**Background**

Chromatography labs collect what leaves a column in a long row of small vessels, often overnight and unattended. They buy the instrument from a catalogue and set it up themselves. We want a benchtop X-Y fraction collector for them. We are a small instrument maker with a sheet-metal and machining shop, and we buy in our mouldings.

**Goals**

- Fill a rack of 128 tubes, 12 mm across, in 16 columns and 8 rows at 12.5 mm. The rack's foot is 199 × 113 mm and its top 210 mm wide. It is 120 mm high with tubes, and its rear row stands 18 mm from its rear edge.
- Fill standard 96-well microplates (127.76 × 85.48 mm, 9 mm pitch), 14 to 35 mm tall.
- Drip within 1.5 mm of a well's middle and 2 mm of a tube's.
- Reach the neighbouring vessel within 0.3 s.
- Advance by time, by counted drops or by the detector's signal, and send the flow to waste when not collecting.
- Work with the lab's serial port and contact closures.

**Constraints**

- 1,000 a year. Tooling is written off over 3,000 units.
- At most 360 mm wide, 320 mm deep and 300 mm high, and 6 kg.
- 230 V, at most 45 W.
- Loads: full rack 2 kg, plate 0.4 kg, tubing and an optional valve at the outlet 0.15 kg.
- No guard, so nothing that moves may push with more than 50 N.
- Buffers and alcohols get spilled. A 100 ml spill at the vessels must not reach the electrics, and whatever catches liquid comes off for washing without tools.
- IEC 61010-1.
- List price about €2,400, which leaves €600 for parts and labour.
- One fitter assembles it with hand tools and simple jigs. We can't emboss thin film.

---

**What should move**

The tube grid spans 187.5 × 87.5 mm, and the plate's wells fit inside that. Waste needs a strip behind the rear row. I settle on 220 mm of travel across and 120 mm in depth.

Moving the rack under a fixed outlet loses on width. A 210 mm rack that travels 187.5 mm sweeps 398 mm, and the limit is 360. It would also mean starting and stopping 2 kg for every tube. So the rack stands still and the outlet moves.

A bridge over the rack would be stiff, but its front rail lies where hands lift the rack out. I choose an arm that reaches forward from a tower at the back. At full reach the outlet is 155.5 mm ahead of the arm's guide, but it carries only the 0.03 kg head and 0.15 kg of tubing or valve.

**An arm that must not jam or droop**

The carriage, arm, head and payload come to about 0.73 kg. At full reach the head and payload tip the carriage with 1.77 N × 155.5 mm = 275 N·mm. The arm adds about 70, and the Y motor, hung 32.5 mm behind the guide, gives back 57.

Two 10 mm hardened shafts, one 46 mm above the other, take this with about 6 N on the lower one. Stacking them keeps the tower to 78 mm deep. A profile rail would also do, but it costs more and wants grease and a flat machined seat, which bent sheet doesn't offer. At 10 N in the middle of its 294 mm span a 10 mm shaft sags 0.05 mm; a 6 mm one would sag 0.4 mm.

Two bronze bushes run on the upper shaft, 70 mm over their ends. An acetal fork floats on the lower one, so the shafts needn't be perfectly parallel. Pushed sideways at the outlet, the carriage would bind at a friction of 70 / (2 × 155.5) = 0.225. Oil-filled bronze has about 0.1.

**Drives**

For 12.5 mm in 0.1 s I need 5 m/s², with a peak of 250 mm/s. A screw of 8 mm lead would turn at 2,100 rpm for 280 mm/s, where a small stepper has little torque left. A GT2 belt on 20 teeth moves 40 mm a turn, so 420 rpm is enough, and a full step is 0.2 mm.

X needs 0.73 × 5 = 3.7 N plus about 2 N of friction. A NEMA 17 motor of 0.25 N·m gives 39 N at standstill on the 6.37 mm pitch radius, and an estimated 22 N at speed. A larger motor would soon pass the 50 N that an unguarded arm may push. Y needs 0.18 × 5 = 0.9 N plus friction and the pull of the head's cord, against 25 N at standstill and an estimated 14 N at speed from a NEMA 14.

To help hold the €600, I leave out encoders and home switches. Both axes run open loop and home by stalling against fixed stops at half current. They share one type of pulley, idler and idler pin.

A spring of about 20 N acts on the X idler's arm, 26 mm below the pivot against the idler's 19 mm above it. That puts 27 to 28 N on the idler, about 14 N in each run, and the arm is then locked. On Y the motor itself slides to tension the belt.

The arm is an extruded 6063 channel, 32 × 19 mm, with a closed cell against twist. Its size comes from the 16 mm idler and the belt that run inside it. Its two lips guide an acetal slider, which carries the head.

**Drops, racks and plates**

In the head, drops fall through a glass collar between an infrared emitter and a receiver. The head's underside is 215.7 mm above the bench. A rack in the tray has its tube tops at 200 mm. A 14 mm plate on the shelf tops out at 210 mm. For taller plates the shelf's crossbar has a second pair of threads in its rails, 24 mm lower, and a 35 mm plate then ends at 207 mm. Eight low studs set the plate with 0.4 mm of clearance.

At home the outlet stands over a waste trough along the tower's face. Two thumb screws hold the trough and two hold the shelf; the tray just lifts out.

**Liquid above electronics**

A folded sheet housing would have seams right under the tubes. Over 3,000 units a mould should pay, which the costing must confirm, so the housing is one ABS V0 moulding with a closed well under the tray. Its four screw posts end in rims 1.5 mm above the well's floor, which keeps small spills out of the screw holes. Tray and trough are moulded polypropylene with hose spigots. The shelf's front edge stands 10.5 mm ahead of the tray's front wall, and what drips off it would run down the console. So that wall has a lip, which reaches over the console's ridge to 12 mm past the shelf's edge and slopes back into the tray. A longer one would hide the power lamp from above.

One unbroken 0.125 mm polyester film covers keys, lamps and display. Since we can't emboss it, it stays flat. A 0.25 mm sheet with 22 hinged tongues under it carries each press to a switch.

**Sheet, power and cables**

The base, rear panel and drive chassis are 2 mm 5052, laser-cut and bent, about 1.27 kg together. In 1.2 mm steel they would weigh 1.27 × 7.85 / 2.68 × 0.6 = 2.2 kg, which takes the whole past 6 kg. The carriage and belt clamps are milled from 6061, and the head's halves are moulded in PBT-GF30.

A 50 VA transformer and a bridge give 20 V at up to 1.6 A, or 32 W. With 3 W lost in the bridge and a transformer efficiency near 80%, the mains sees about 44 W. The transformer weighs 1.05 kg. A switched supply would be lighter, but the mass limit allows this simple one. It stands under the tower, away from the samples.

A flat cable rolls in a loop of about 31 mm radius to the carriage, and a coiled cord follows the head along the arm.

**Putting it together**

The drive is built and belted on the bench as one unit, in the open. The housing is screwed to the base, and the drive unit then slides in from behind, arm first, onto two moulded pilots. The head is 34.3 mm tall and the tower's slot 35 mm, so the unit goes in 1.4 mm low and is then lifted. That needs care. The rails are then screwed to the tower's face, the rear panel closes the tower, and trough, tray, shelf and the head's inlet fitting go on last. Service goes the same way back.

**Check against the brief**

- Rack and plates: met. The outlet covers x = -92.5 to 127.5 mm and y = -13.5 to -133.5 mm; the tubes need -79 to 108 and -34 to -123, the wells less, and all the heights above clear the head.
- Accuracy: to be tested. Bushes (0.13), slider (0.24), one step (0.2), plate (0.4) and the shelf on its thumb screws (0.25) add up to 1.2 mm. With the play of tray and rack in place of plate and shelf, the tubes see about 1.6 mm. Squareness comes on top.
- Next vessel in 0.3 s: 0.1 s by calculation, to be tested under load.
- Time, drops, detector, waste, serial port and contacts: all have their sensors, sockets or trough; circuits and firmware aren't in the model yet, and the detector input is to be tested.
- Size: met, 324 × 291 × 270 mm against 360 × 320 × 300, without the loose inlet tube and the leads.
- Mass: 5.2 to 5.4 kg by estimate, to be weighed.
- 45 W: to be tested, with little in hand.
- Loads: met. The rack's 20 N passes through the tray's outer pads into the four posts near them, and a plate's 4 N bends the shelf about 0.01 mm. Head and payload, 1.8 N at full reach, bend the arm by less than that.
- Push: met at standstill, 39 N on X and 25 N on Y against 50 N; the knock of a moving arm is to be tested.
- Washing: met for tray, trough and shelf, which come off by hand. The well under the tray is part of the housing and is wiped in place. It catches what runs past the tray, so there the brief is missed. Before release it needs a loose liner, thin enough for the 1.5 mm under the tray and raised round the posts' rims. Its edges have to be worked out: the gap round the tray is 3.6 mm at most, so much of what falls there runs down the housing's own walls, and it must not get behind the liner. The shelf's wings reach 32.5 mm past the tray on the left and 13 mm on the right. What drips off them there lands on the housing beside the well, where no liner lies, so there the brief is missed too. The shelf needs a raised rim that leads these drips into the tray; its shape has to be worked out.
- Spill: missed as long as liquid thrown through the tower's slot can reach the mains; the covers against it are named below. The rest is to be tested. The tray holds 100 ml, though about 0.6 mm of liquid stays below its drain. Its lip catches what drips off the shelf's front edge. But the fall of 81 mm takes 0.13 s, so liquid that leaves the shelf faster than 12 / 0.13 = 92 mm/s clears the lip and runs down the console. Pouring trials have to show whether the lip is long enough, and whether what drips off the shelf's wings stays outside the housing.
- IEC 61010-1: missed too until those covers are there; the rest is to be tested. The vents are 3 mm wide, against the 4 mm test pin, but the tower's open slot must be probed too.
- Cost: not costed. Open-loop motors, stall homing, shared belt parts and bent sheet serve it, but parts, labour and tooling must be added up against the €600.
- Assembly by one fitter: not shown. Clinch nuts, studs and bushes need a press beforehand; the rest, above all the drive unit's way in, has to be tried with hand tools and jigs.

Some weak spots stay open. A blocked arm loses its place until it homes again, so the firmware must learn to notice a block and home by itself. With the carriage near the X motor, a leftward pull above about 14 N slackens the short run of belt; normal moves need 6 N, but a stall at full current exceeds it. If the belt jumps teeth then, the current must come down. The X motor's bracket lets the shaft skew by an estimated 0.15°, to be tested. The tower's slot has no seal, and that I don't accept as it is. Liquid thrown through it could reach the mains, so before release the transformer, inlet terminals and main board need a drip cover across the lower part of the drive chassis, high enough to leave the transformer some of the vents, and the carriage's board one of its own; room and cooling have to be worked out. The model still lacks these covers, the well's liner and the shelf's rim. The rack's rear edge stands 13.5 mm behind the trough's lip, so a rack has to be tipped forward as it is lifted out, or the trough taken off first. Key force may vary from 2 to 4 N. The display's pin order must be checked against the module we buy.

design.py (build123d, millimetres) builds the pieces and their assembly, and ends with product, the parts list, where each made piece names the folder of its shop programs. Its other words: bodies: what moves as one, the first standing still; joins: how the copies of a body hold; joints: a tree, each at 0 in the pose drawn; stops: copies that meet at the end of a range; couples: gears, screws, belts and cables; cables: drawn only; order: each copy with the way it comes from, and how far; show: about six seconds of the product at work; in_place: wound, tied or threaded where it sits; carries: the load of its use; yearly: how many are made in a year; spec: the ratings, loads, sizes and flows of such a product; drives: what moves each axis; tools: tool points with their payload. Part 1 of 3:

FILE: design.py
"""Benchtop X-Y fraction collector. x runs along the tower, y = 0 is the tower's face, z = 0 the bench."""
import math
from functools import cache

from build123d import *


# ---- Housing
WIDTH, HEIGHT, FOOT_H, TOWER_D = 324, 270, 10, 78
WALL = 3.5
SIDE_DRAFT, DRAFT, SLIDE_DRAFT, SHUT_OFF = 1.3, 1, 0.6, 4
FACE_HALF, FACE_TOP, TOWER_BEVEL = 148.5, 263, (8.5, 10)  # the flat of the tower's face, and its bevel across and back
CHEEK_Z, CHEEK_HALF = 94, 153
APRON_Z = 101  # below this the tower's face has draft
WELL_X, WELL_FRONT, WELL_Z = (-104, 133.5), -135, 74.5
NOTCH_Y = -19  # the way out for the drain hoses and for spills
SLOT_W, SLOT_Z = 284, (214, 249)
PAD_H, PAD_MARGIN, PAD_TOP = 1, 2, 193
BOSS_D = 10
POSTS, POST_D, POST_WALL = [(x, y) for y in (-118, -24) for x in (-82, 110)], 17, 3
TRAY_Z = WELL_Z + 1.5  # the tray stands on the posts' rims, which keep spills out of them

# ---- Console: x across, s up the slope from the nose, n out of the keypad's face
SLOPE, NOSE = 40, (-198, 48)
CONSOLE = Plane((0, *NOSE), (1, 0, 0), (0, -math.sin(math.radians(SLOPE)), math.cos(math.radians(SLOPE))))
LIP_S, RIDGE_S, CONSOLE_N, CONSOLE_HALF = -1.5, 76.5, 3.7, 154.7
RECESS_X, RECESS_S, RECESS_BEVEL = (-101.5, 132), 64.5, (6.3, 4.7)
FILM_T, FILM_LAP, FILM_FROM = 0.125, 3, 2.5  # one unbroken clear polyester overlay; it is flat, as film this thin can't be embossed here
KEY_T, KEY_SLIT, KEY_NECK = 0.25, 0.8, 3  # the keys are hinged tongues of a sheet under it, over 1 N switches of 0.25 stroke: about 3 N a key
PANEL_N = -FILM_T - KEY_T  # the face of the metal panel
KEY_SIZE, KEY_PITCH, KEY_ROW, SOFT_KEY_D = (13, 9), (15.1, 10.7), 16.8, 11
COMMAND_KEYS = [(-80.2 + i * KEY_PITCH[0], KEY_ROW + j * KEY_PITCH[1]) for j in range(3) for i in range(2)]
ENTRY_KEYS = [(65.3 + i * KEY_PITCH[0], KEY_ROW + j * KEY_PITCH[1]) for j in range(3) for i in range(4)]
DISPLAY_AT, DISPLAY_VIEW = (0.5, 40.5), (90, 16)
SOFT_KEYS = [(DISPLAY_AT[0] + (i - 1.5) * 21.7, 23) for i in range(4)]
LAMPS, LAMP_D = [(-91, 54), (-58, 20)], 2  # power, drain
KEYS = [(COMMAND_KEYS, KEY_SIZE, 0), (ENTRY_KEYS, KEY_SIZE, 180), (SOFT_KEYS, (SOFT_KEY_D, SOFT_KEY_D), 90)]  # places, size, and the side of the hinge
KEY_ROOT = 4  # from a key's middle to the panel's edge under its hinge, which leaves metal round the display's standoffs
LENS, LENS_FLANGE, LENS_T, LENS_R, LENS_PLAY = (92, 18, 1.9), (100, 25), 5, 1, 0.2  # the window's boss stands in the panel, and its flange lies behind it
GASKET_T = 2  # foam, squeezed to 1.4 between the window and the display's bezel
DISPLAY_PCB, DISPLAY_BEZEL, DISPLAY_HOLES, DISPLAY_STANDOFF = (118, 36), (98, 24, 9.5), (113, 31), 16  # a 24 x 2 module
DISPLAY_SCREWS = [(DISPLAY_AT[0] + i * DISPLAY_HOLES[0] / 2, DISPLAY_AT[1] + j * DISPLAY_HOLES[1] / 2) for i in (-1, 1) for j in (-1, 1)]
DISPLAY_PINS = (DISPLAY_AT[0] - 54.5, DISPLAY_AT[1])
PIN_PITCH, HEADER, HEADER_H, HEADER_PIN, SOCKET_H = 2.54, (5, 20.3), 2.5, (0.64, 3.4), 3.5  # a low 2 x 8 pair in the 6.3 between the boards

# ---- Chassis and electrics
SHEET, PCB = 2, 1.6
FLOOR_Z, REAR_Y = FOOT_H + SHEET, TOWER_D - SHEET
CHASSIS_HALF, PANEL_HALF, PANEL_END, ACCESS = 157, 153, 69.5, (12, 8)
FEET, FOOT_D, FOOT_WEB = [(i * 133, y) for y in (-154, 42) for i in (-1, 1)], 20, 4
M3_HOLE, M4_HOLE, M3_CLINCH, M4_CLINCH, BOARD_HOLE = 3.4, 4.5, 4.2, 5.4, 3.2
PANEL_BOARD_X, PANEL_BOARD_S, PANEL_STANDOFF = (-99, 127), (6, 62), 8
KEY_LIFT = 0.1  # coat and adhesive lift the keys just clear of the switches; it is drawn by sinking the board's standoffs
PANEL_BOARD_N = PANEL_N - KEY_LIFT - PANEL_STANDOFF - PCB
PANEL_SCREWS = [(x, 11) for x in (-93, -45, 47, 121)] + [(x, 48) for x in (-93, -68, 70, 121)]
PANEL_PLUG = (80, 56)
MAIN_AT, MAIN_SIZE, MAIN_STANDOFF = (60, 35), (160, 80), 10
MAIN_HOLES = [(x, y) for x in (-75, -18, 75) for y in (-35, 24)]
MAIN_PLUGS = {"power": (-62, -32), "panel": (-2, -35), "carriage": (36, -2), "x motor": (59, -2), "serial": (-46, 41), "contacts": (24, 40)}
MAIN_Z = FOOT_H + MAIN_STANDOFF + PCB
TRANSFORMER_AT, TRANSFORMER_HOLES = (-70, 36), (80, 22)  # under the tower's vents, away from the samples
RECTIFIER_AT, EARTH_AT = (-20, -40), (-148, 10)
TRANSFORMER_SCREWS = [(TRANSFORMER_AT[0] + i * TRANSFORMER_HOLES[0] / 2, TRANSFORMER_AT[1] + j * TRANSFORMER_HOLES[1] / 2) for i in (-1, 1) for j in (-1, 1)]
INLET_AT, INLET_BODY, INLET_HOLES, INLET_FLANGE = (-132, 47), (27, 47, 26), 40, 3  # IEC 60320 C14
INLET_SCREWS = [(INLET_AT[0] + i * INLET_HOLES / 2, INLET_AT[1]) for i in (-1, 1)]
REAR_EARTH_AT = (-100, 24)
MAINS_D, CLIP_AT, CLIP_REACH, CLIP_T = 5.5, (-131, 24), 10, 1.2  # the sheathed mains lead and its P-clip
REAR_GAP, REAR_FLANGE, REAR_FEET = 0.4, 14, [(x, 67) for x in (-145, -45, 62, 148)]
VENT, VENT_PITCH, VENT_COUNT, VENT_Z = (30, 3), 8, 23, 92  # too narrow for the 4 mm test pin of IEC 61010
SERIAL_CUT, SERIAL_POSTS, SERIAL_Z, POST_THREAD = (20.5, 11.4), 25, 6.3, (2.84, 0.635)  # the D cut-out of a DE-9, and its 4-40 UNC posts
SERIAL_LOCKS = [(MAIN_PLUGS["serial"][0] + i * SERIAL_POSTS / 2, MAIN_PLUGS["serial"][1] - 9.5) for i in (-1, 1)]  # the socket's board locks
CONTACTS_CUT, CONTACTS_Z = (42, 13), 5.5

# ---- Rails, shelf, trough and tray
RAIL_AXES, RAIL_X, RAIL_D, RAIL_Z = (-126.5, 136), ((-131.5, -117.5), (131, 141)), 14, (121, 192)
RAIL_SCREW_Z, SHELF_KNOB_Z, LOW_KNOB_Z, TROUGH_KNOB_Z = (127.5, 169), 180, 156, 205  # the crossbar has two heights
RAIL_Y = -PAD_H - RAIL_D
SUNK_HEAD, COUNTERSINK, SUNK_BELOW = {3: (5.6, 1.65), 4: (7.5, 2.2)}, {3: 6.5, 4: 8.6}, 0.1  # DIN 965 heads, across and high, lie this far under the face in DIN 74 A countersinks
TROUGH_KNOB, SHELF_KNOB = (12.7, 8.5, 18), (12, 4, 16)  # head, its height, shank
KNOB_SHOULDER = (6.5, 7.5)  # with the trough off, it stops the tip 1.5 short of the carriage
BAR_X, BAR_H, BAR_T = (-134, 143.5), 35, 8  # its thickness, which leaves the shelf a land behind its countersinks
SHELF_Z, SHELF_T, SHELF_FRONT, SHELF_X, SHELF_WING, SHELF_NOTCH, SHELF_R = 196, 3, -143, (-71, 101), -33, (-96, -77), 4
SHELF_SCREWS = [(x, RAIL_Y - BAR_T / 2) for x in (-105, -32, 41, 114)]
STUD_D, STUD_H, STUD_SHANK, STUD_LEAD = 6, 1.5, 4, (0.7, 1)  # the lead-in, across and down, takes a plate that is 1 off
MICROPLATE_AT, MICROPLATE, WELL_PITCH, WELLS = (15, -84), (127.76, 85.48), 9, (12, 8)  # ANSI/SLAS 1 and 4
NEST = [(size + STUD_D) / 2 + 0.4 for size in MICROPLATE]  # 0.4 clear of the standard's footprint
STUDS = [(MICROPLATE_AT[0] + i * a, MICROPLATE_AT[1] + j * b) for a, b in ((NEST[0], 28), (50.5, NEST[1])) for i in (-1, 1) for j in (-1, 1)]
TROUGH_X, TROUGH_TOP, TROUGH_H, TROUGH_LIP, TROUGH_FOOT, TROUGH_KNEE = (-111, 121.5), 211, 29, 30, 14, 13
EAR_T, EAR_H, EAR_OVER, EAR_SLOT = 8, 12.5, 7.5, KNOB_SHOULDER[0] + 0.4
THIN, SPIGOT_X, SPIGOT_D, SPIGOT_BORE, SPIGOT_L = 2, -100, 7, 4, 13  # for a 6 mm drain hose
COVE = 0.8  # inside corners of the tray and the trough
TRAY_X, TRAY_Y, TRAY_H = (-101.5, 130.5), (-132.5, -2), (32, 25)  # the wall is higher in front
TRAY_LIP_X, TRAY_LIP_Y, TRAY_LIP_SLOPE = (-98, 127), (-155, -128), 10  # it reaches over the console's ridge, 12 past the shelf's front edge
DRAIN_Y = -7.5  # the tray's spigot points left through the notch
SEAT_X, SEAT_Y, BAY_Y, LEDGE_H = (-89, 118), -16, -23, 16.5  # three ledges round the rack's seat
# A rack's rows lie from y = -34 forward, clear of the trough's lip: eight rows of 12 mm tubes at 12.5
TRAY_PADS, LEDGE_RECESS = (-90.5, -35.5, -21.5, 21.5, 35.5, 90.5), (27, 4, 0.6)
RIB_T, SEAT_RIBS, TRAY_RIBS, TRAY_LUGS, KEY_LUG = 1.4, (-24.5, -124), (-35, -70), (-52,), (-28,)  # one lug is on the left only
PEG_D, PEG_H, PEG_LEAD, PEG_FOOT = 13.6, 5, 3, 10  # the pegs have 0.25 of play a side in the posts' hollows

# ---- Belts: GT2, 6 wide, on 20 teeth
BELT_W, BELT_T, BELT_PITCH, TEETH, PULLEY_D, FLANGE_D = 6, 0.6, 2, 20, 12.2, 16  # the belt's back, without its teeth
BELT_BACK = PULLEY_D / 2 + BELT_T
HUB_H, TEETH_H, GRUB_Z, MOTOR_SHAFT, SHAFT_FLAT = 7.5, 7, 3.5, 5, 2
PULLEY_MID = HUB_H + TEETH_H / 2
IDLER_W, IDLER_FLANGE, IDLER_MID = 8, 0.7, 10.5
BEARING = (4, 9, 4)  # the 684 in the idler
PIN_BASE, PIN_SHOULDER, PIN_CLIP, PIN_END, PIN_TAP = (10, 6), 5.4, (3.8, 5.6, 0.4), 1, 6.1  # its base is a hexagon, across flats and high
CLAMP_L, CLAMP_T, CLAMP_EDGES, CLAMP_HEEL, CLAMP_OFFSET, CLAMP_PITCH, CLAMP_GROOVE = 19, 3.5, (-3.5, 10), 1.5, 6, 11, 1
CLAMP_GAP = BELT_T - 0.1  # the heel's height: the jaw squeezes the belt's back
MOTOR_PILOT = 22

# ---- X axis
X_RANGE = (-7, 213)  # the last 8 are overtravel, past the trough's end
BRACE_Y, BRACE_HALF, BRACE_Z, BRACE_RETURN, BRACE_CORNER = 6, 149, (76, 212), 20, (34, 62, 180)
BRACE_IN = BRACE_HALF - SHEET
BRACE_WINDOWS, BRACE_WINDOW = [(-55, 140), (55, 140)], (85, 70, 8)
REAR_SCREWS = [(i * 136, z) for i in (-1, 1) for z in (84, 172)]
DRIVE_PILOTS, DRIVE_SCREWS = [[(x, TROUGH_KNOB_Z) for x in xs] for xs in ((-85, 100), (-45, 115))]  # behind the trough
PILOT_D, PILOT_END, PILOT_PLAY, DRIVE_BOSS, DRIVE_BORE = 4, 9.5, 0.3, 13, (8.4, 2.5)
SHAFT_Y, SHAFT_Z, SHAFT_D, SHAFT_PLAY, SHAFT_L, SHAFT_CLIP = 22, (196, 150), 10, 0.06, 305, (8, 16, 1)
BUSH_D, BUSH_L, BUSH_FLANGE, BUFFER = 14, 12, (18, 2), (16, 9.5, 4)
X_BELT_Y, X_BELT_Z, X_IDLER_X, X_MOTOR_X = BRACE_Y + 2 * SHEET + IDLER_MID, 129, -137, 121
X_MOTOR, X_MOTOR_Y = (42, 34, 31, 24), 37  # NEMA 17: square, length, holes, shaft
BRACKET_HALF, BRACKET_LEG, BRACKET_NOTCH = 23, 24.5, (28, 144)  # the leg points forward, and is notched at this y and z for the lower shaft
BRACKET_SCREWS = [(X_BELT_Y, X_BELT_Z + i * 8.5) for i in (-1, 1)]  # in the belt's plane, so that its pull doesn't tip the bracket; backed off, they let the motor in by 6.5
TENSION_Z, TENSION_W, TENSION_FOOT = (110, 97, 84), 11, 7  # pivot, lock, spring
IDLER_WAY, LOCK_SLOT = (10.1, 9.5), 6.4  # the openings for the idler's screw and the lock screw: the idler swings 1.1 in and 1.8 out
SPRING_Y, SPRING_D, SPRING_WIRE, SPRING_L, SPRING_FREE = 22, 7.5, 0.9, 20, 31
CARRIAGE_X, CARRIAGE_L, CARRIAGE_T, CARRIAGE_CHIN, CARRIAGE_R = -105, 66, 20, 185, 6
STEM_X, STEM_W, STEM_Z, STEM_HOLE = -110.5, 22, X_BELT_Z + BELT_BACK, 12
FORK_T, FORK_H, FORK_SLOT, FORK_SCREWS = 6, (7, 17), 10.1, [(-5, 11.5), (5, 11.5)]

# ---- The flat cable rolls in a loop between a shelf on the drive chassis and a leg of the motor plate
RIBBON, RIBBON_Y, LOOP_Z = (13, 1), 55, (112, 176)
RIBBON_CLAMP, RIBBON_HOLES, RIBBON_CLAMP_X = (8, 27, 3), 20, (20, -87)
RUNWAY_X, RUNWAY_Y, RUNWAY_FOOT, RUNWAY_SCREWS = (-108, 32), 72, 90, [(x, 96) for x in (-90, 14)]
LEG_X, LEG_Y = (-93, -69.5), (38, 72)

# ---- Y axis: u across the arm and w up from its middle
Y_RANGE = (0, 120)  # from the trough to the front of the rack
ARM_X, ARM_Z, ARM_W, ARM_H, ARM_Y, ARM_WALL, CAP_T = -118, 230, 32, 19, (-142, 31), 2, 2.5
ARM_CELL, ARM_MOUTH = 5, 12
CELL_U = -ARM_W / 2 + ARM_WALL + ARM_CELL / 2
ARM_SCREWS, ARM_FLOOR_SCREWS = [[(x, SHAFT_Y + j * 5) for j in (-1, 1)] for x in (ARM_X + CELL_U, -117.5)]
KEY_WAY = 6  # holes in the arm's roof, for the floor screws and their key
DOWELS, DOWEL, DOWEL_SEAT = [(x, SHAFT_Y) for x in (-123, -107)], (3, 10), 5.2  # they set the arm square to X
PLATE_T, PLATE_X, PLATE_Y, PLATE_SCREW = 3, (-137, -77), (12, 74), (-82, SHAFT_Y)
TAKE_UP = (-4.5, 2)  # the Y motor slides in until the belt passes the flanges, and out to tension it
PLATE_Z = ARM_Z - ARM_H / 2 - PLATE_T
Y_BELT_X, Y_BELT_Z, Y_IDLER_Y, Y_MOTOR_Y = -116, ARM_Z - ARM_H / 2 + ARM_WALL + IDLER_MID, -132.5, 54.5
Y_MOTOR = (35, 36, 26, 21)  # NEMA 14
SLIDER_Y, SLIDER_L, SLIDER_PLAY, SLIDER_FACE = 15, 36, 0.15, -98.5
SLIDER_BACK, SLIDER_BORE, TONGUE_Y = Y_BELT_X + BELT_BACK, (6.2, 1.8), (6, 27)
CORD_T, CORD_END, CORD_TAB = 2, -66, (-107.5, -98.5, 11)
CORD_TAIL, CORD_TIE_Y, CORD_SLOTS = (13, 52), 46, 6
LINK_AT, LINK_SIZE, LINK_STANDOFF, LINK_HOLES = (-81, 43), (24, 58), 8, [(-6, -9), (-6, 14)]
LINK_PLUGS = {"valve": (6.5, -22.5), "head": (-5.5, 24.5), "y motor": (5.5, -5.5), "main": (6, RIBBON_Y - LINK_AT[1])}  # all but the valve's go in from above
LINK_Z = PLATE_Z + LINK_STANDOFF + PCB

# ---- Head, about the outlet at the seam of its halves
OUTLET = (-85.5, -13.5, 226.5)
HEAD_HALF, HEAD_Y, HEAD_EAVES, HEAD_ROOF, HEAD_HIP = 10.5, (-9.5, 15.5), 8.5, 14.5, (1.7, 4)
TURRET_R, TURRET_LEFT, TURRET_TOP, TAB = 5, -8.5, 21.5, (2.5, 2)
COVER_H, COVER_WING, COVER_STEP, COVER_NOSE = 9.5, (-15.5, 9), (0.3, 3), (9, 1.3)
TONGUE_SPAN, TONGUE_H = (4, 45), 11
COLLAR, COLLAR_Z, CHIMNEY_D = (8, 6, 14), -8, 11
HEAD_SCREWS, HEAD_BOSS, HEAD_SEAT = [(-6.5, 11.5), (6.5, 11.5)], (6, 8), 2.5
OPTIC, OPTIC_LENS, BEAM_W = (1.5, 4.5, 5.8), (1.5, 1.3, 4.5), 2.2
LEAD_D, LEAD_W, LEAD_LIP = 2.4, 4, (5, 0.8)  # the head's lead
COIL_D, COIL_Y, COIL_Z = 9, (8, 42), 234.2  # the lead's coils lie closed behind the head at home
LEAD_Z = LEAD_W / 2 - 0.2
PORT_D, PORT_PITCH, PORT_CORE, PORT_DEPTH, PORT_DRILLED = 6.35, 0.907, 5.5, 8, 9.4  # 1/4-28 UNF, flat bottom
FITTING_Z, FITTING_HEX, FITTING_THREAD, FITTING_NOSE = 27.5, (7.9, 5), 12.5, (4.5, 4)
PORT_SEAT, TUBE_WAY = FITTING_Z - FITTING_THREAD - FITTING_NOSE[1], 2  # the floor that squeezes the ferrule
TUBE_D, TUBE_BORE, TUBE_TIP = 1.6, 0.8, 8.7

LOW, HIGH = (Align.CENTER, Align.CENTER, Align.MIN), (Align.CENTER, Align.CENTER, Align.MAX)
UP, DOWN, FRONT, BACK, LEFT, RIGHT = (0, 0, 1), (0, 0, -1), (0, -1, 0), (0, 1, 0), (-1, 0, 0), (1, 0, 0)


def tan(angle):
    return math.tan(math.radians(angle))


def middle(pair):
    return (pair[0] + pair[1]) / 2


def span(pair):
    return pair[1] - pair[0]


def facing(way, *at):
    """The place at a point whose z points that way."""
    return Plane(at, (0, 1, 0) if way[0] else (1, 0, 0), way).location


def on_console(x, s, n, inward=False):
    return CONSOLE.location * Location((x, s, n), (180 * inward, 0, 0))


def oblong(xs, ys, radius=0):
    """A rectangle between two x and two y."""
    with BuildSketch(mode=Mode.PRIVATE) as s:
        with Locations((middle(xs), middle(ys))):
            RectangleRounded(span(xs), span(ys), radius) if radius else Rectangle(span(xs), span(ys))
    return s.sketch


def bent(t, *points):
    """The section of a sheet, t thick, along its middle line; inside radius t."""
    with BuildSketch(mode=Mode.PRIVATE) as s:
        with BuildLine():
            FilletPolyline(*points, radius=1.5 * t)
        trace(line_width=t)
    return s.sketch


def faceted(faces, inset=0):
    """The body behind a set of faces, each a point, its outward normal, and whether a wall stands there."""
    with BuildPart(mode=Mode.PRIVATE) as p:
        Box(800, 800, 800)
        for point, normal, walled in faces:
            split(bisect_by=Plane(point, z_dir=normal).offset(-inset if walled else 10 * bool(inset)), keep=Keep.BOTTOM)
    return p.part


def side_x(z):
    """Half the housing's width at a height."""
    return WIDTH / 2 - (z - FOOT_H) * tan(SIDE_DRAFT)


# ================================================================ Housing
@cache
def housing_body(inset=0):
    """The housing's skin, or with an inset the room inside it, open at the bottom, nose and rear."""
    n, s, flare = CONSOLE.z_dir, CONSOLE.y_dir, tan(SLIDE_DRAFT) * bool(inset)
    across, back = TOWER_BEVEL
    sides = [((i * WIDTH / 2, 0, FOOT_H), (i, 0, tan(SIDE_DRAFT)), True) for i in (-1, 1)]
    bottom, rear = ((0, 0, FOOT_H), DOWN, False), ((0, TOWER_D, 0), BACK, False)
    bevels = [((i * FACE_HALF, 0, CHEEK_Z), (i * back, -across, math.hypot(across, back) * tan(SLIDE_DRAFT)), True) for i in (-1, 1)]
    slope = [(on_console(0, 0, CONSOLE_N).position, n, True), (on_console(0, LIP_S, 0).position, -s, False),
             *[(on_console(i * CONSOLE_HALF, 0, CONSOLE_N).position, n + (i, 0, 0), True) for i in (-1, 1)]]
    cheeks = [((0, 0, CHEEK_Z), UP, True), *[((i * CHEEK_HALF, 0, CHEEK_Z), (i, 0, 1), True) for i in (-1, 1)]]
    tower = [((0, 0, 0), FRONT, True), ((0, 0, FACE_TOP), (0, FACE_TOP - HEIGHT, back), True), ((0, back, HEIGHT), (0, -flare, 1), True),
             *[((i * WIDTH / 2, back, FOOT_H), (i, -flare, tan(SIDE_DRAFT)), True) for i in (-1, 1)], ((0, 0, APRON_Z - inset), DOWN, True)]
    apron = [((0, 0, APRON_Z), (0, -1, tan(DRAFT)), True), ((0, 0, APRON_Z + inset), UP, True)]
    with BuildPart(mode=Mode.PRIVATE) as p:
        add(faceted(sides + slope + cheeks + [bottom, rear], inset))
        add(faceted(sides + slope + [bottom, (on_console(0, RIDGE_S, 0).position, s, True)], inset))
        with BuildSketch(Plane.XY.offset(WELL_Z - inset)):  # the tray's well
            add(oblong((WELL_X[0] - inset, WELL_X[1] + inset), (WELL_FRONT - inset, 2 * back)))
        extrude(amount=40, taper=-DRAFT, mode=Mode.SUBTRACT)
        with BuildSketch(Plane.XY.offset(WELL_Z - inset)):
            add(oblong((-WIDTH, 0), (NOTCH_Y - inset, 2 * back)))
        extrude(amount=40, taper=-DRAFT, mode=Mode.SUBTRACT)
        add(faceted(sides + bevels + apron + [bottom, rear], inset))
        add(faceted(tower + bevels + [rear], inset))
    return p.part


@cache
def housing_recess():
    """The keypad's opening: its bevel and the land under it."""
    land, (wide, high) = CONSOLE_N - WALL + 0.5, RECESS_BEVEL
    with BuildPart(mode=Mode.PRIVATE) as bevel:
        for n, k in ((land, 0), (2 * CONSOLE_N - land, 2)):
            with BuildSketch(CONSOLE.offset(n)):
                add(oblong((RECESS_X[0] - k * wide, RECESS_X[1] + k * wide), (-10, RECESS_S + k * high)))
        loft(ruled=True)
    with BuildPart(mode=Mode.PRIVATE) as throat:
        with BuildSketch(CONSOLE.offset(land)):
            add(oblong(RECESS_X, (-10, RECESS_S)))
        extrude(amount=-2)
    return bevel.part, throat.part


@cache
def housing_posts(hollow=False):
    """Four screw posts under the well with their rims, or the hollows in them"""
    post, foot, top = POST_D / 2 - POST_WALL * hollow, FLOOR_Z + WALL * hollow, TRAY_Z + 1 if hollow else WELL_Z - 1
    with BuildPart(mode=Mode.PRIVATE) as p:
        with Locations(*[(x, y, foot) for x, y in POSTS]):
            Cone(post, post + (top - foot) * tan(1.5), top - foot, align=LOW)
        with Locations(*[(x, y, FLOOR_Z if hollow else top) for x, y in POSTS]):
            Cylinder(M4_HOLE / 2, WALL, align=LOW) if hollow else Cone(post + 1, post + 0.6, TRAY_Z - top, align=LOW)
    return p.part


TOWER_SCREWS = [(x, z) for z in (*RAIL_SCREW_Z, TROUGH_KNOB_Z) for x in RAIL_AXES]


@cache
def housing_windows():
    """The arm's slot and the screw holes through the tower's face."""
    with BuildPart(mode=Mode.PRIVATE) as p:
        with BuildSketch(Plane.XZ.offset(-WALL)):
            add(oblong((-SLOT_W / 2, SLOT_W / 2), SLOT_Z))
        extrude(amount=WALL + 2, taper=-DRAFT)
        with BuildSketch(Plane.XZ.offset(-BRACE_Y)):
            with Locations(*TOWER_SCREWS, *DRIVE_SCREWS):
                Circle(M4_HOLE / 2)
        extrude(amount=BRACE_Y + 2)
        with BuildSketch(Plane.XZ.offset(-DRIVE_BORE[1])):
            with Locations(*DRIVE_SCREWS):
                Circle(DRIVE_BORE[0] / 2)
        extrude(amount=DRIVE_BORE[1] + 2, taper=-DRAFT)
    return p.part


@cache
def make_housing():
    with BuildPart() as p:
        add(housing_body())
        with BuildSketch(Plane.XY.offset(APRON_Z)) as pads:  # pads under the rails
            for left, right in RAIL_X:
                add(oblong((left - PAD_MARGIN, right + PAD_MARGIN), (-PAD_H, 1)))
        extrude(amount=PAD_TOP - APRON_Z)
        extrude(pads.sketch, amount=WELL_Z - 1 - APRON_Z, taper=-DRAFT)
        add(housing_body(WALL), mode=Mode.SUBTRACT)
        add(housing_recess(), mode=Mode.SUBTRACT)
        with BuildSketch(Plane.XZ.offset(-BRACE_Y)):  # seats of the drive chassis
            for places, d in ((TOWER_SCREWS, BOSS_D), (DRIVE_SCREWS, DRIVE_BOSS)):
                with Locations(*places):
                    Circle(d / 2)
        extrude(amount=BRACE_Y - WALL + 1)
        with BuildSketch(Plane.XZ.offset(1 - WALL)):  # pilots that the drive chassis hangs on
            with Locations(*DRIVE_PILOTS):
                Circle(PILOT_D / 2)
        extrude(amount=WALL - 1 - PILOT_END, taper=SLIDE_DRAFT)
        chamfer(p.edges().filter_by(GeomType.CIRCLE).filter_by_position(Axis.Y, PILOT_END - 0.1, PILOT_END + 0.1), 0.8)
        add(housing_windows(), mode=Mode.SUBTRACT)
        add(housing_posts())
        add(housing_posts(hollow=True), mode=Mode.SUBTRACT)
    return p.part


# ================================================================ Chassis and console
def down_to_floor(x, s, n, z):
    """Where a line square to the keypad meets a height."""
    point = on_console(x, s, n).position
    return point - CONSOLE.z_dir * ((point.Z - z) / CONSOLE.z_dir.Z)


MAIN_SCREWS = [(MAIN_AT[0] + x, MAIN_AT[1] + y) for x, y in MAIN_HOLES]
FLOOR_NUTS = POSTS + TRANSFORMER_SCREWS + [RECTIFIER_AT, CLIP_AT]
SERIAL_AT = (MAIN_AT[0] + MAIN_PLUGS["serial"][0], MAIN_Z + SERIAL_Z)
JACK_POSTS = [(SERIAL_AT[0] + i * SERIAL_POSTS / 2, SERIAL_AT[1]) for i in (-1, 1)]


def d_shape(wide, high):
    """A D-sub's shell, with its long side up."""
    with BuildSketch(mode=Mode.PRIVATE) as s:
        Trapezoid(wide, high, 80, rotation=180)
        fillet(s.vertices(), high / 4)
    return s.sketch


def key_hole(long, wide):
    """The panel's opening under a key whose hinge lies toward +x; its edge runs along the middle of the key's slit."""
    with BuildSketch(mode=Mode.PRIVATE) as s:
        if long == wide:
            Circle((wide - KEY_SLIT) / 2)
        else:
            with Locations((KEY_ROOT, 0)):
                SlotOverall(KEY_ROOT + (long - KEY_SLIT) / 2, wide - KEY_SLIT, align=(Align.MAX, Align.CENTER))
    return s.sketch


@cache
def make_base_chassis():
    n, s, z = PANEL_N - SHEET / 2, LIP_S + SHEET / 2, FOOT_H + SHEET / 2
    corners = [down_to_floor(0, s, n, z), on_console(0, s, n).position, on_console(0, PANEL_END, n).position]
    shoulder = PANEL_N - 2 * SHEET - 0.5
    with BuildPart() as p:
        with BuildSketch(Plane.YZ):  # floor, lip and keypad panel
            add(bent(SHEET, (TOWER_D, z), *[(c.Y, c.Z) for c in corners]))
        extrude(amount=CHASSIS_HALF, both=True)
        with BuildSketch(Plane(on_console(0, LIP_S - 1, 0).position, RIGHT, -CONSOLE.y_dir)):  # the panel is narrower, under the bevels
            Polygon((PANEL_HALF, 5), (PANEL_HALF, shoulder), (CHASSIS_HALF, shoulder - 2), (WIDTH, shoulder - 2), (WIDTH, 5), align=None)
            mirror(about=Plane.YZ)
        extrude(amount=-PANEL_END - 5, mode=Mode.SUBTRACT)
        with BuildSketch(CONSOLE):
            with Locations(DISPLAY_AT):
                RectangleRounded(LENS[0] + 2 * LENS_PLAY, LENS[1] + 2 * LENS_PLAY, LENS_R + LENS_PLAY)
            for places, size, turn in KEYS:
                with Locations(*places):
                    add(key_hole(*size), rotation=turn)
            for places, d in ((LAMPS, LAMP_D), (PANEL_SCREWS + DISPLAY_SCREWS, M3_CLINCH)):
                with Locations(*places):
                    Circle(d / 2)
        extrude(amount=-2 * SHEET, mode=Mode.SUBTRACT)
        with BuildSketch(Plane.XY.offset(FOOT_H)):
            with Locations(*[(x, down_to_floor(x, s, 0, z).Y) for x, s in PANEL_SCREWS + DISPLAY_SCREWS]):
                SlotOverall(*ACCESS, rotation=90)  # for the driver, and the air inlet
            for places, d in ((FEET + FLOOR_NUTS, M4_CLINCH), (MAIN_SCREWS, M3_CLINCH), (REAR_FEET, M3_HOLE), ([EARTH_AT], 4)):
                with Locations(*places):
                    Circle(d / 2)
        extrude(amount=SHEET, mode=Mode.SUBTRACT)
    return p.part


@cache
def make_rear_panel():
    top, inset = HEIGHT - WALL - REAR_GAP, WALL + REAR_GAP
    with BuildPart() as p:
        with BuildSketch(Plane.YZ):
            add(bent(SHEET, (TOWER_D - REAR_FLANGE - SHEET, FLOOR_Z + SHEET / 2), (REAR_Y + SHEET / 2, FLOOR_Z + SHEET / 2), (REAR_Y + SHEET / 2, top)))
        extrude(amount=WIDTH / 2, both=True)
        with BuildSketch(Plane.XZ):
            knee = FLOOR_Z + 3 * SHEET
            half = [(side_x(knee) - inset, 0), (side_x(knee) - inset, knee), (side_x(top) - inset, top)]
            Polygon(*half, *[(-x, z) for x, z in reversed(half)], align=None)
        extrude(amount=-2 * TOWER_D, mode=Mode.INTERSECT)
        with BuildSketch(Plane.XZ.offset(-REAR_Y)):
            with Locations(INLET_AT):
                RectangleRounded(INLET_BODY[0] + 0.6, INLET_BODY[1] + 0.6, 1)
            with Locations(SERIAL_AT):
                add(d_shape(*SERIAL_CUT))
            with Locations((MAIN_AT[0] + MAIN_PLUGS["contacts"][0], MAIN_Z + CONTACTS_Z)):
                RectangleRounded(*CONTACTS_CUT, 1)
            with Locations((0, VENT_Z)), GridLocations(VENT_PITCH, 0, VENT_COUNT, 1):
                SlotOverall(*VENT, rotation=90)
            for places, d in ((INLET_SCREWS, M3_CLINCH), (REAR_SCREWS + JACK_POSTS, M3_HOLE), ([REAR_EARTH_AT], 4)):
                with Locations(*places):
                    Circle(d / 2)
        extrude(amount=-SHEET, mode=Mode.SUBTRACT)
        with Locations(*[(x, y, FLOOR_Z) for x, y in REAR_FEET]):
            Cylinder(M3_CLINCH / 2, SHEET, align=LOW, mode=Mode.SUBTRACT)
    return p.part


FILM_X, FILM_S = (RECESS_X[0] - FILM_LAP, RECESS_X[1] + FILM_LAP), (FILM_FROM, RECESS_S + FILM_LAP)


def make_keypad_film():
    """It seals keys, lamps and display; its adhesive is left off the three fields of keys, so that it flexes freely there."""
    with BuildPart() as p:
        extrude(oblong(FILM_X, FILM_S), amount=FILM_T)
    return p.part


def key_slit(long, wide):
    """The cut round a key, which leaves its hinge toward +x."""
    with BuildSketch(mode=Mode.PRIVATE) as s:
        for inset, mode in ((0, Mode.ADD), (2 * KEY_SLIT, Mode.SUBTRACT)):
            Circle((wide - inset) / 2, mode=mode) if long == wide else SlotOverall(long - inset, wide - inset, mode=mode)
        Rectangle(long, KEY_NECK, align=(Align.MIN, Align.CENTER), mode=Mode.SUBTRACT)
    return s.sketch


@cache
def make_key_sheet():
    """Its 22 tongues carry a press anywhere on a key to the switch, and keep the plungers off the overlay."""
    with BuildPart() as p:
        with BuildSketch():
            add(oblong(FILM_X, FILM_S))
            for places, size, turn in KEYS:
                with Locations(*places):
                    add(key_slit(*size), rotation=turn, mode=Mode.SUBTRACT)
            with Locations(DISPLAY_AT):
                Rectangle(*DISPLAY_VIEW, mode=Mode.SUBTRACT)
            with Locations(*LAMPS):
                Circle(LAMP_D / 2, mode=Mode.SUBTRACT)
        extrude(amount=KEY_T)
    return p.part


def make_display_window():
    """z = 0 is the face of its flange, which is bonded to the back of the panel; the display's bezel backs it."""
    with BuildPart() as p:
        for (long, wide, *_), height in ((LENS, LENS[2]), (LENS_FLANGE, LENS[2] - LENS_T)):
            with BuildSketch():
                RectangleRounded(long, wide, LENS_R)
            extrude(amount=height)
    return p.part


def make_display_gasket():
    with BuildPart() as p:
        with BuildSketch():
            Rectangle(*DISPLAY_BEZEL[:2])
            Rectangle(*LENS[:2], mode=Mode.SUBTRACT)
        extrude(amount=GASKET_T)
    return p.part


def make_panel_board():
    with BuildPart() as p:
        with BuildSketch():
            add(oblong(PANEL_BOARD_X, PANEL_BOARD_S))
            with Locations(DISPLAY_AT):
                RectangleRounded(DISPLAY_BEZEL[0] + 1, DISPLAY_BEZEL[1] + 1, 1, mode=Mode.SUBTRACT)
            for places, d in ((PANEL_SCREWS, BOARD_HOLE), (DISPLAY_SCREWS, M3_CLINCH + 0.8)):
                with Locations(*places):
                    Circle(d / 2, mode=Mode.SUBTRACT)
        extrude(amount=PCB)
    return p.part


def plain_board(size, holes):
    with BuildPart() as p:
        with BuildSketch():
            Rectangle(*size)
            with Locations(*holes):
                Circle(BOARD_HOLE / 2, mode=Mode.SUBTRACT)
        extrude(amount=PCB)
    return p.part


def make_main_board():
    return plain_board(MAIN_SIZE, MAIN_HOLES + SERIAL_LOCKS)


def make_carriage_board():
    return plain_board(LINK_SIZE, LINK_HOLES)


# ================================================================ Tray, trough and shelf
TRAY_RIM = Plane((0, TRAY_Y[0], TRAY_H[0]), RIGHT, (0, -span(TRAY_H), span(TRAY_Y)))


@cache
def tray_ledges(inset=0):
    """The side and rear ledges, or with an inset what is cored out of them from below; a bay at the left leads to the drain."""
    sides = (TRAY_Y[0], BAY_Y)
    with BuildPart(mode=Mode.PRIVATE) as p:
        with BuildSketch():
            for plan in (((TRAY_X[0], SEAT_X[0]), sides), ((SEAT_X[1], TRAY_X[1]), sides), ((SEAT_X[0], TRAY_X[1]), (SEAT_Y, TRAY_Y[1]))):
                add(oblong(*[(low + inset, high - inset) for low, high in plan]))
        extrude(amount=LEDGE_H - inset, taper=DRAFT)
    return p.part


@cache
def tray_body(inset=0):
    """The tray's outside, or with an inset its inside; z = 0 is its underside."""
    lean = (TRAY_H[0] - inset) * tan(DRAFT) + inset
    with BuildPart(mode=Mode.PRIVATE) as p:
        with BuildSketch(Plane.XY.offset(inset)):
            add(oblong((TRAY_X[0] + lean, TRAY_X[1] - lean), (TRAY_Y[0] + lean, TRAY_Y[1] - lean), COVE + 0.2))
        extrude(amount=TRAY_H[0] + 1, taper=-DRAFT)
        if inset:
            add(tray_ledges(), mode=Mode.SUBTRACT)
            with Locations((middle(SEAT_X), middle((SEAT_Y, TRAY_Y[1])), LEDGE_H - LEDGE_RECESS[2])):
                Box(*LEDGE_RECESS, align=LOW)
        else:
            split(bisect_by=TRAY_RIM, keep=Keep.BOTTOM)
        fillet(p.edges().group_by(Axis.Z)[0], COVE)
    return p.part


DRAIN_Z = THIN + SPIGOT_BORE / 2 + 0.3


def tray_spigot(d, inward):
    """The tray's spigot or its bore, from the tip to so far past the wall's outside"""
    length = SPIGOT_L + inward
    with BuildPart(mode=Mode.PRIVATE) as p:
        with Locations(facing(RIGHT, TRAY_X[0] - SPIGOT_L, DRAIN_Y, DRAIN_Z)):
            radii = (d / 2 - length * tan(DRAFT), d / 2)
            Cone(*(radii if d == SPIGOT_D else radii[::-1]), length, align=LOW)
    return p.part


def tray_rib(proud, high, thick=RIB_T, slope=0):
    """A rib that stands out along x from a wall at x = 0."""
    with BuildPart(mode=Mode.PRIVATE) as p:
        extrude(oblong((-1, proud), (-thick / 2, thick / 2)), amount=high, taper=SLIDE_DRAFT)
        if slope:
            chamfer(p.edges().group_by(Axis.Z)[-1].sort_by(Axis.X)[-1], slope)
    return p.part


def tray_peg(length):
    """A blade along y, with a lead-in at each end"""
    with BuildPart(mode=Mode.PRIVATE) as p:
        with BuildSketch():
            Rectangle(RIB_T, length)
        extrude(amount=-PEG_H, taper=SLIDE_DRAFT)
        chamfer(p.edges().group_by(Axis.Z)[0].filter_by(Axis.X), PEG_LEAD)
    return p.part


def tray_lip():
    """A lip on the front wall, which slopes back into the tray; its rear end is trimmed with the tray's inside."""
    (front, rear), low = TRAY_LIP_Y, TRAY_H[0] - 0.4
    high = low + span(TRAY_LIP_Y) * tan(TRAY_LIP_SLOPE)
    with BuildPart(mode=Mode.PRIVATE) as p:
        with BuildSketch(Plane.YZ.offset(TRAY_LIP_X[0])):
            Polygon((rear, low - THIN), (rear, low), (front, high), (front, high - THIN), align=None)
        extrude(amount=span(TRAY_LIP_X))
    return p.part


def on_both_sides(xs, ys, z):
    """Places on the left and right of the tray, each looking inward."""
    return Locations(*[Location((x, y, z), (0, 0, turn)) for x, turn in zip(xs, (0, 180)) for y in ys])


@cache
def make_tray():
    walls, lug = (TRAY_X[0] + THIN + 0.3, TRAY_X[1] - THIN - 0.3), tray_rib(3.5, 8.5, THIN)
    with BuildPart() as p:
        add(tray_body())
        add(tray_spigot(SPIGOT_D, 1.5))
        add(tray_lip())
        add([tray_body(THIN), tray_spigot(SPIGOT_BORE, 3.5), tray_ledges(THIN)], mode=Mode.SUBTRACT)
        with BuildSketch(Plane.XY.offset(THIN)):  # pads that set the rack
            with Locations(*[(middle(SEAT_X) + x, y) for x in TRAY_PADS for y in (TRAY_Y[0] + THIN + 1.5, SEAT_Y - 0.8)]):
                Rectangle(5, 3)
        extrude(amount=2, taper=DRAFT)
        for xs, ys, z, rib in ((SEAT_X, SEAT_RIBS, THIN, tray_rib(3.5, LEDGE_H - THIN)), (SEAT_X, SEAT_RIBS, THIN, tray_rib(7, 1.5)),
                               (walls, TRAY_RIBS, LEDGE_H, tray_rib(2.5, 9.5, slope=2.2)), (walls, TRAY_LUGS, LEDGE_H, lug), (walls[:1], KEY_LUG, LEDGE_H, lug)):
            with on_both_sides(xs, ys, z):
                add(rib)
        with Locations(*POSTS[2:], Location((*POSTS[2], 0), (0, 0, 90))):  # a cross and a blade locate it in the rear posts
            add(tray_peg(PEG_D))
        with Locations(*POSTS[:2]):  # two free ones let it stand level on a bench
            add(tray_peg(PEG_FOOT))
    return p.part


@cache
def trough_body(inset=0):
    """The trough's outside with its spigot, or with an inset its inside; z = 0 is its rim."""
    lean, lip = tan(DRAFT), 1.5
    knee = Vector(0, -TROUGH_FOOT, -TROUGH_KNEE)
    ends = [((x, 0, 0), (i, 0, -lean), True) for x, i in zip(TROUGH_X, (-1, 1))] + [((0, 0, 0), (0, 1, -lean), True), ((0, 0, 0), UP, False), ((0, 0, -TROUGH_H), DOWN, True)]
    r = (SPIGOT_BORE if inset else SPIGOT_D) / 2
    with BuildPart(mode=Mode.PRIVATE) as p:
        add(faceted(ends + [(knee, (0, -1, -lean), True)], inset))
        add(faceted(ends + [(knee, (0, lip - TROUGH_KNEE, TROUGH_FOOT - TROUGH_LIP), True), ((0, -TROUGH_LIP, 0), (0, -1, -lean), True)], inset))
        if inset:
            fillet(p.edges() - p.faces().sort_by(Axis.Z)[-1].edges(), COVE)
        with Locations((SPIGOT_X, -TROUGH_FOOT / 2, inset - TROUGH_H)):
            Cone(r - SPIGOT_L * lean, r, SPIGOT_L + inset, align=HIGH)
    return p.part


@cache
def ear_slot(side):
    """The left ear slides sideways onto its knob's shoulder, and the right one then drops onto its own"""
    with BuildPart(mode=Mode.PRIVATE) as p:
        with BuildSketch(Plane.XZ):
            with Locations(Location((RAIL_AXES[side], TROUGH_KNOB_Z - TROUGH_TOP, 0), (0, 0, (-90, 0)[side]))):
                Circle(EAR_SLOT / 2)
                Trapezoid(EAR_SLOT + 2 * TROUGH_H * tan(2), TROUGH_H, 88, align=(Align.CENTER, Align.MAX))
        extrude(amount=EAR_T)
    return p.part


@cache
def make_trough():
    ears = ((RAIL_AXES[0] - EAR_OVER, TROUGH_X[0] + 1), (TROUGH_X[1] - 1, RAIL_AXES[1] + EAR_OVER))
    with BuildPart() as p:
        add(trough_body())
        with BuildSketch():
            for xs in ears:
                add(oblong(xs, (-EAR_T, 0)))
        extrude(amount=-EAR_H, taper=DRAFT / 2)
        with BuildSketch(Plane.XY.offset(-EAR_H)):  # the ears are cored from below
            for x, (left, right) in zip(RAIL_AXES, ears):
                add(oblong((x + EAR_SLOT / 2 + THIN, right - THIN) if x < 0 else (left + THIN, x - EAR_SLOT / 2 - THIN), (THIN - EAR_T, -THIN)))
        extrude(amount=EAR_H - THIN, taper=DRAFT, mode=Mode.SUBTRACT)
        add([ear_slot(0), ear_slot(1), trough_body(THIN)], mode=Mode.SUBTRACT)
    return p.part


RAIL_TAPS = [z - RAIL_Z[0] for z in (SHELF_KNOB_Z, LOW_KNOB_Z)]


def rail(side):
    """z = 0 is the lower end, y = 0 the front, x = 0 the line of the holes."""
    with BuildPart() as p:
        extrude(oblong([x - RAIL_AXES[side] for x in RAIL_X[side]], (0, RAIL_D)), amount=span(RAIL_Z))
        with Locations(*[facing(FRONT, 0, 0, z - RAIL_Z[0]) for z in RAIL_SCREW_Z]):
            CounterSinkHole(M4_HOLE / 2, COUNTERSINK[4] / 2, RAIL_D, 90)
        with Locations(*[facing(FRONT, 0, 0, z) for z in RAIL_TAPS]):
            Hole(2, RAIL_D)
    return p.part


def make_left_rail():
    return rail(0)


def make_right_rail():
    return rail(1)


def tapped(d, pitch, deep, floor=None):
    """A blind tapped or reamed hole down from z = 0, with the drill's run-out and point."""
    r, floor = (d - pitch) / 2, floor or deep + 3 * pitch
    with BuildPart(mode=Mode.PRIVATE) as p:
        with BuildSketch(Plane.XZ):
            Polygon((0, 0), (0, -floor - r / tan(59)), (r, -floor), (r, -deep), (d / 2, -deep), (d / 2, 0), align=None)
        revolve(axis=Axis.Z)
    return p.part


M3_DEEP, KNOB_DROP = 8, SHELF_Z - SHELF_T - SHELF_KNOB_Z


def make_crossbar():
    """z = 0 is its top, y = 0 its middle."""
    with BuildPart() as p:
        extrude(oblong(BAR_X, (-BAR_T / 2, BAR_T / 2)), amount=-BAR_H)
        with Locations(*[facing(FRONT, x, -BAR_T / 2, -KNOB_DROP) for x in RAIL_AXES]):
            Hole(M4_HOLE / 2, BAR_T)
        with Locations(*[(x, 0) for x, _ in SHELF_SCREWS]):
            add(tapped(3, 0.5, M3_DEEP), mode=Mode.SUBTRACT)
    return p.part


SHELF_REAR, SHELF_RELIEF = RAIL_Y + 0.5, RAIL_Y - 0.5  # relieved before the rails, so that the crossbar seats at its low height too


@cache
def shelf_outline():
    with BuildSketch(mode=Mode.PRIVATE) as s:
        Polygon((BAR_X[0], SHELF_RELIEF), (BAR_X[0], SHELF_WING), (SHELF_X[0], SHELF_NOTCH[0]), (SHELF_X[0], SHELF_FRONT),
                (SHELF_X[1], SHELF_FRONT), (SHELF_X[1], SHELF_NOTCH[1]), (BAR_X[1], SHELF_WING), (BAR_X[1], SHELF_RELIEF), align=None)
        fillet(s.vertices().filter_by(lambda v: round(v.Y) in (SHELF_FRONT, SHELF_WING)), SHELF_R)
        add(oblong((RAIL_X[0][1] + 2, RAIL_X[1][0] - 2), (SHELF_WING, SHELF_REAR)))
    return s.sketch


def make_shelf():
    with BuildPart() as p:
        extrude(shelf_outline(), amount=SHELF_T)
        with Locations(*[(x, y, SHELF_T) for x, y in STUDS]):
            Hole(STUD_SHANK / 2)
        with Locations(*[(x, y, SHELF_T) for x, y in SHELF_SCREWS]):
            CounterSinkHole(M3_HOLE / 2, COUNTERSINK[3] / 2, counter_sink_angle=90)
    return p.part


STUD_TIGHT, BREAK = 0.06, 0.3


def make_locating_stud():
    with BuildPart() as p:
        with BuildSketch(Plane.XZ):
            Polygon((0, 0), (STUD_D / 2, 0), (STUD_D / 2, STUD_H - STUD_LEAD[1]), (STUD_D / 2 - STUD_LEAD[0], STUD_H), (0, STUD_H), align=None)
        revolve(axis=Axis.Z)
        Cylinder((STUD_SHANK + STUD_TIGHT) / 2, SHELF_T, align=HIGH)
        chamfer(p.edges().group_by(Axis.Z)[0], BREAK)
    return p.part


# ================================================================ X axis
@cache
def make_drive_chassis():
    x, front, rear = BRACE_HALF - SHEET / 2, BRACE_Y + SHEET / 2, REAR_Y - SHEET / 2
    half = [(BRACE_HALF - BRACE_RETURN, rear), (x, rear), (x, front)]
    with BuildPart() as p:
        with BuildSketch(Plane.XY.offset(BRACE_Z[0])):
            add(bent(SHEET, *half, *[(-x, y) for x, y in reversed(half)]))
        extrude(amount=span(BRACE_Z))
        with BuildSketch(Plane.YZ):  # the cheeks slope down behind the main shaft
            Polygon((BRACE_CORNER[0], BRACE_Z[1]), BRACE_CORNER[1:], (TOWER_D, BRACE_CORNER[2]), (TOWER_D, BRACE_Z[1]), align=None)
        extrude(amount=BRACE_HALF, both=True, mode=Mode.SUBTRACT)
        with BuildSketch(Plane.XZ.offset(-BRACE_Y)):
            with Locations(*BRACE_WINDOWS):
                RectangleRounded(*BRACE_WINDOW)
            with Locations(DRIVE_PILOTS[1]):
                SlotCenterToCenter(2, PILOT_D + PILOT_PLAY)
            with Locations((X_IDLER_X + IDLER_WAY[1] / 2, X_BELT_Z)):
                SlotOverall(*IDLER_WAY, align=(Align.MAX, Align.CENTER))
            for places, d in ((TOWER_SCREWS + DRIVE_SCREWS, M4_CLINCH), ([(X_IDLER_X, z) for z in TENSION_Z[:2]] + RUNWAY_SCREWS, M3_CLINCH), (DRIVE_PILOTS[:1], PILOT_D + PILOT_PLAY)):
                with Locations(*places):
                    Circle(d / 2)
        extrude(amount=-SHEET, mode=Mode.SUBTRACT)
        with Locations(*[facing(BACK, x, REAR_Y, z) for x, z in REAR_SCREWS]):
            Hole(M3_CLINCH / 2, SHEET)
        with BuildSketch(Plane.XZ.offset(-REAR_Y)):  # the driver's way to the tensioner's screws
            with Locations((X_IDLER_X, middle(TENSION_Z))):
                SlotCenterToCenter(-span(TENSION_Z), ACCESS[1], rotation=90)
        extrude(amount=SHEET, mode=Mode.SUBTRACT)
        with Locations(*[facing((i, 0, 0), i * BRACE_HALF, SHAFT_Y, z) for z in SHAFT_Z for i in (-1, 1)]):
            CounterSinkHole(SHAFT_D / 2, SHAFT_D / 2 + BREAK, SHEET, 90)
        with Locations(*[facing(RIGHT, BRACE_HALF, y, z) for y, z in BRACKET_SCREWS]):
            Hole(M3_HOLE / 2, SHEET)
        with Locations(facing(LEFT, -BRACE_HALF, SPRING_Y, TENSION_Z[2])):
            Hole(1.5, SHEET)
    return p.part


RIBBON_SCREWS = [[(x, RIBBON_Y + j * RIBBON_HOLES / 2) for j in (-1, 1)] for x in RIBBON_CLAMP_X]

def make_cable_shelf():
    """The flat cable's lower run lies on it."""
    y, z = BRACE_Y + 1.5 * SHEET, LOOP_Z[0] - SHEET / 2
    with BuildPart() as p:
        with BuildSketch(Plane.YZ.offset(RUNWAY_X[0])):
            add(bent(SHEET, (y, RUNWAY_FOOT), (y, z), (RUNWAY_Y, z)))
        extrude(amount=span(RUNWAY_X))
        with Locations(*[facing(BACK, x, y + SHEET / 2, z) for x, z in RUNWAY_SCREWS]):
            Hole(M3_HOLE / 2, SHEET)
        with Locations(*[(x, y, LOOP_Z[0]) for x, y in RIBBON_SCREWS[0]]):
            Hole(M3_CLINCH / 2, SHEET)
    return p.part


GROOVE_AT, GROOVE_W, SHAFT_BREAK = BRACE_HALF + 0.3, 1.1, 0.5


def make_guide_shaft():
    r = (SHAFT_D - SHAFT_PLAY) / 2
    with BuildPart() as p:
        Cylinder(r, SHAFT_L)
        chamfer(p.edges().filter_by(GeomType.CIRCLE), SHAFT_BREAK)
        with BuildSketch(Plane.XZ):  # DIN 6799 size 8
            add(oblong((SHAFT_CLIP[0] / 2, SHAFT_D), (GROOVE_AT, GROOVE_AT + GROOVE_W)))
            mirror(about=Plane.XZ)
        revolve(axis=Axis.Z, mode=Mode.SUBTRACT)
    return p.part


CARRIAGE_TAPS, CARRIAGE_DOWELS = [[(x - CARRIAGE_X, y - SHAFT_Y) for x, y in places] for places in (ARM_SCREWS + ARM_FLOOR_SCREWS + [PLATE_SCREW], DOWELS)]
STEM = (STEM_X - CARRIAGE_X - STEM_W / 2, STEM_X - CARRIAGE_X + STEM_W / 2)
STEM_TAPS = [(middle(STEM) + i * CLAMP_PITCH / 2, X_BELT_Y + CLAMP_OFFSET - SHAFT_Y) for i in (-1, 1)]
CARRIAGE_TOP, CARRIAGE_FOOT, STEM_DEEP, MOUTH = PLATE_Z - SHAFT_Z[0], STEM_Z - SHAFT_Z[0], 6.8, 0.3


@cache
def carriage_outline():
    """Seen from the front, about the main shaft."""
    with BuildSketch(mode=Mode.PRIVATE) as s:
        add(oblong((-CARRIAGE_L / 2, CARRIAGE_L / 2), (CARRIAGE_CHIN - SHAFT_Z[0], CARRIAGE_TOP)))
        add(oblong(STEM, (CARRIAGE_FOOT, 0)))
        fillet(s.vertices().group_by(Axis.Y)[1].sort_by(Axis.X)[1:3], CARRIAGE_R)
    return s.sketch


def make_carriage():
    with BuildPart() as p:
        with BuildSketch(Plane.XZ):
            add(carriage_outline())
        extrude(amount=CARRIAGE_T / 2, both=True)
        with Locations(facing(LEFT, -CARRIAGE_L / 2, 0, 0)):
            CounterSinkHole(BUSH_D / 2, BUSH_D / 2 + MOUTH, counter_sink_angle=90)
        with Locations(facing(LEFT, 0, 0, span(SHAFT_Z))):
            Hole(STEM_HOLE / 2)
        with Locations(*[(x, y, CARRIAGE_TOP) for x, y in CARRIAGE_TAPS], *[facing(LEFT, STEM[0], y, span(SHAFT_Z) + z) for y, z in FORK_SCREWS]):
            add(tapped(3, 0.5, M3_DEEP), mode=Mode.SUBTRACT)
        with Locations(*[facing(DOWN, x, y, CARRIAGE_FOOT) for x, y in STEM_TAPS]):
            add(tapped(3, 0.5, STEM_DEEP), mode=Mode.SUBTRACT)
        with Locations(*[(x, y, CARRIAGE_TOP) for x, y in CARRIAGE_DOWELS]):
            add(tapped(DOWEL[0], 0.2, DOWEL_SEAT, DOWEL_SEAT + 0.5), mode=Mode.SUBTRACT)
    return p.part


@cache
def follower_outline():
    with BuildSketch(mode=Mode.PRIVATE) as s:
        add(oblong((-CARRIAGE_T / 2, CARRIAGE_T / 2), (-FORK_H[0], FORK_H[1]), 2))
        with Locations((0, 0.5 - FORK_H[0])):
            SlotCenterToCenter(2 * FORK_H[0], FORK_SLOT, rotation=90, mode=Mode.SUBTRACT)
    return s.sketch


def make_follower():
    """A fork on the lower shaft, free to float up and down."""
    with BuildPart() as p:
        extrude(follower_outline(), amount=FORK_T)
        with Locations(*[(x, y, FORK_T) for x, y in FORK_SCREWS]):
            Hole(M3_HOLE / 2)
    return p.part


def square(pitch):
    return [(i * pitch / 2, j * pitch / 2) for i in (-1, 1) for j in (-1, 1)]


def make_motor_bracket():
    """About the middle of the X motor's face."""
    x = BRACE_IN - SHEET / 2 - X_MOTOR_X
    with BuildPart() as p:
        with BuildSketch():
            add(bent(SHEET, (-BRACKET_HALF, -SHEET / 2), (x, -SHEET / 2), (x, -BRACKET_LEG)))
        extrude(amount=BRACKET_HALF, both=True)
        with BuildSketch(Plane.YZ):
            with Locations((-X_MOTOR_Y, -X_BELT_Z)):
                add(oblong((0, BRACKET_NOTCH[0]), (BRACKET_NOTCH[1], SHAFT_Z[0]), SHEET))
        extrude(amount=x + SHEET, mode=Mode.SUBTRACT)
        with BuildSketch(Plane.XZ):
            Circle(MOTOR_PILOT / 2 + 0.15)
            with Locations(*square(X_MOTOR[2])):
                Circle(M3_HOLE / 2)
        extrude(amount=SHEET, mode=Mode.SUBTRACT)
        with Locations(*[facing(RIGHT, x, y - X_MOTOR_Y, z - X_BELT_Z) for y, z in BRACKET_SCREWS]):
            Hole(M3_CLINCH / 2, SHEET)
    return p.part


def make_tension_arm():
    """About its pivot, on the face that lies against the drive chassis."""
    idler, lock, spring = (z - TENSION_Z[0] for z in (X_BELT_Z, *TENSION_Z[1:]))
    seat, reach = -BRACE_IN + SPRING_L - X_IDLER_X, SPRING_Y - BRACE_Y - SHEET
    with BuildPart() as p:
        with BuildSketch(Plane.XY.offset(spring)):
            add(bent(SHEET, (-TENSION_W / 2, SHEET / 2), (seat + SHEET / 2, SHEET / 2), (seat + SHEET / 2, reach + 6)))
        extrude(amount=TENSION_FOOT, both=True)
        with BuildSketch(Plane.XZ):
            add(oblong((-TENSION_W / 2, TENSION_W / 2), (spring, idler)))
            with Locations((0, idler)):
                Circle(TENSION_W / 2)
                Circle(M4_HOLE / 2, mode=Mode.SUBTRACT)
            Circle(M3_HOLE / 2, mode=Mode.SUBTRACT)
            with Locations((0, lock)):
                SlotOverall(LOCK_SLOT, M3_HOLE, mode=Mode.SUBTRACT)
        extrude(amount=-SHEET)
    return p.part


def ring(outside, bore, height):
    with BuildPart() as p:
        Cylinder(outside / 2, height, align=LOW)
        Hole(bore / 2)
    return p.part


def make_tension_spring():
    """The room that its coils take up as fitted"""
    return ring(SPRING_D, SPRING_D - 2 * SPRING_WIRE, SPRING_L)


JOURNAL = (IDLER_MID - BEARING[2] / 2, IDLER_MID + BEARING[2] / 2)
PIN_GROOVE, PIN_SEAT = 0.5, PIN_BASE[0] - 2 * BREAK
PIN_L = JOURNAL[1] + PIN_GROOVE + PIN_END


def make_idler_pin():
    """Its hexagon is held while its screw is tightened: on X by a spanner, on Y by the arm cap's eye."""
    with BuildPart() as p:
        with BuildSketch():
            RegularPolygon(PIN_BASE[0] / 2, 6, major_radius=False)
        extrude(amount=PIN_BASE[1])
        Cone(PIN_SEAT / 2, PIN_SEAT / 2 + PIN_BASE[1], PIN_BASE[1], align=LOW, mode=Mode.INTERSECT)
        for d, height in ((PIN_SHOULDER, JOURNAL[0]), (BEARING[0], PIN_L)):
            Cylinder(d / 2, height, align=LOW)
        chamfer(p.edges().group_by(Axis.Z)[-1], BREAK)
        with Locations((0, 0, JOURNAL[1])):  # DIN 471 size 4
            add(ring(PIN_SHOULDER, PIN_CLIP[0], PIN_GROOVE), mode=Mode.SUBTRACT)
        with Locations(facing(DOWN, 0, 0, 0)):
            add(tapped(4, 0.7, PIN_TAP), mode=Mode.SUBTRACT)
    return p.part


CLAMP_HOLES = [(i * CLAMP_PITCH / 2, CLAMP_OFFSET) for i in (-1, 1)]
CLAMP_GROOVES = [(k - 4) * BELT_PITCH for k in range(9)]
GROOVE_DEEP, GROOVE_END = 0.75, BELT_W / 2 + 0.2
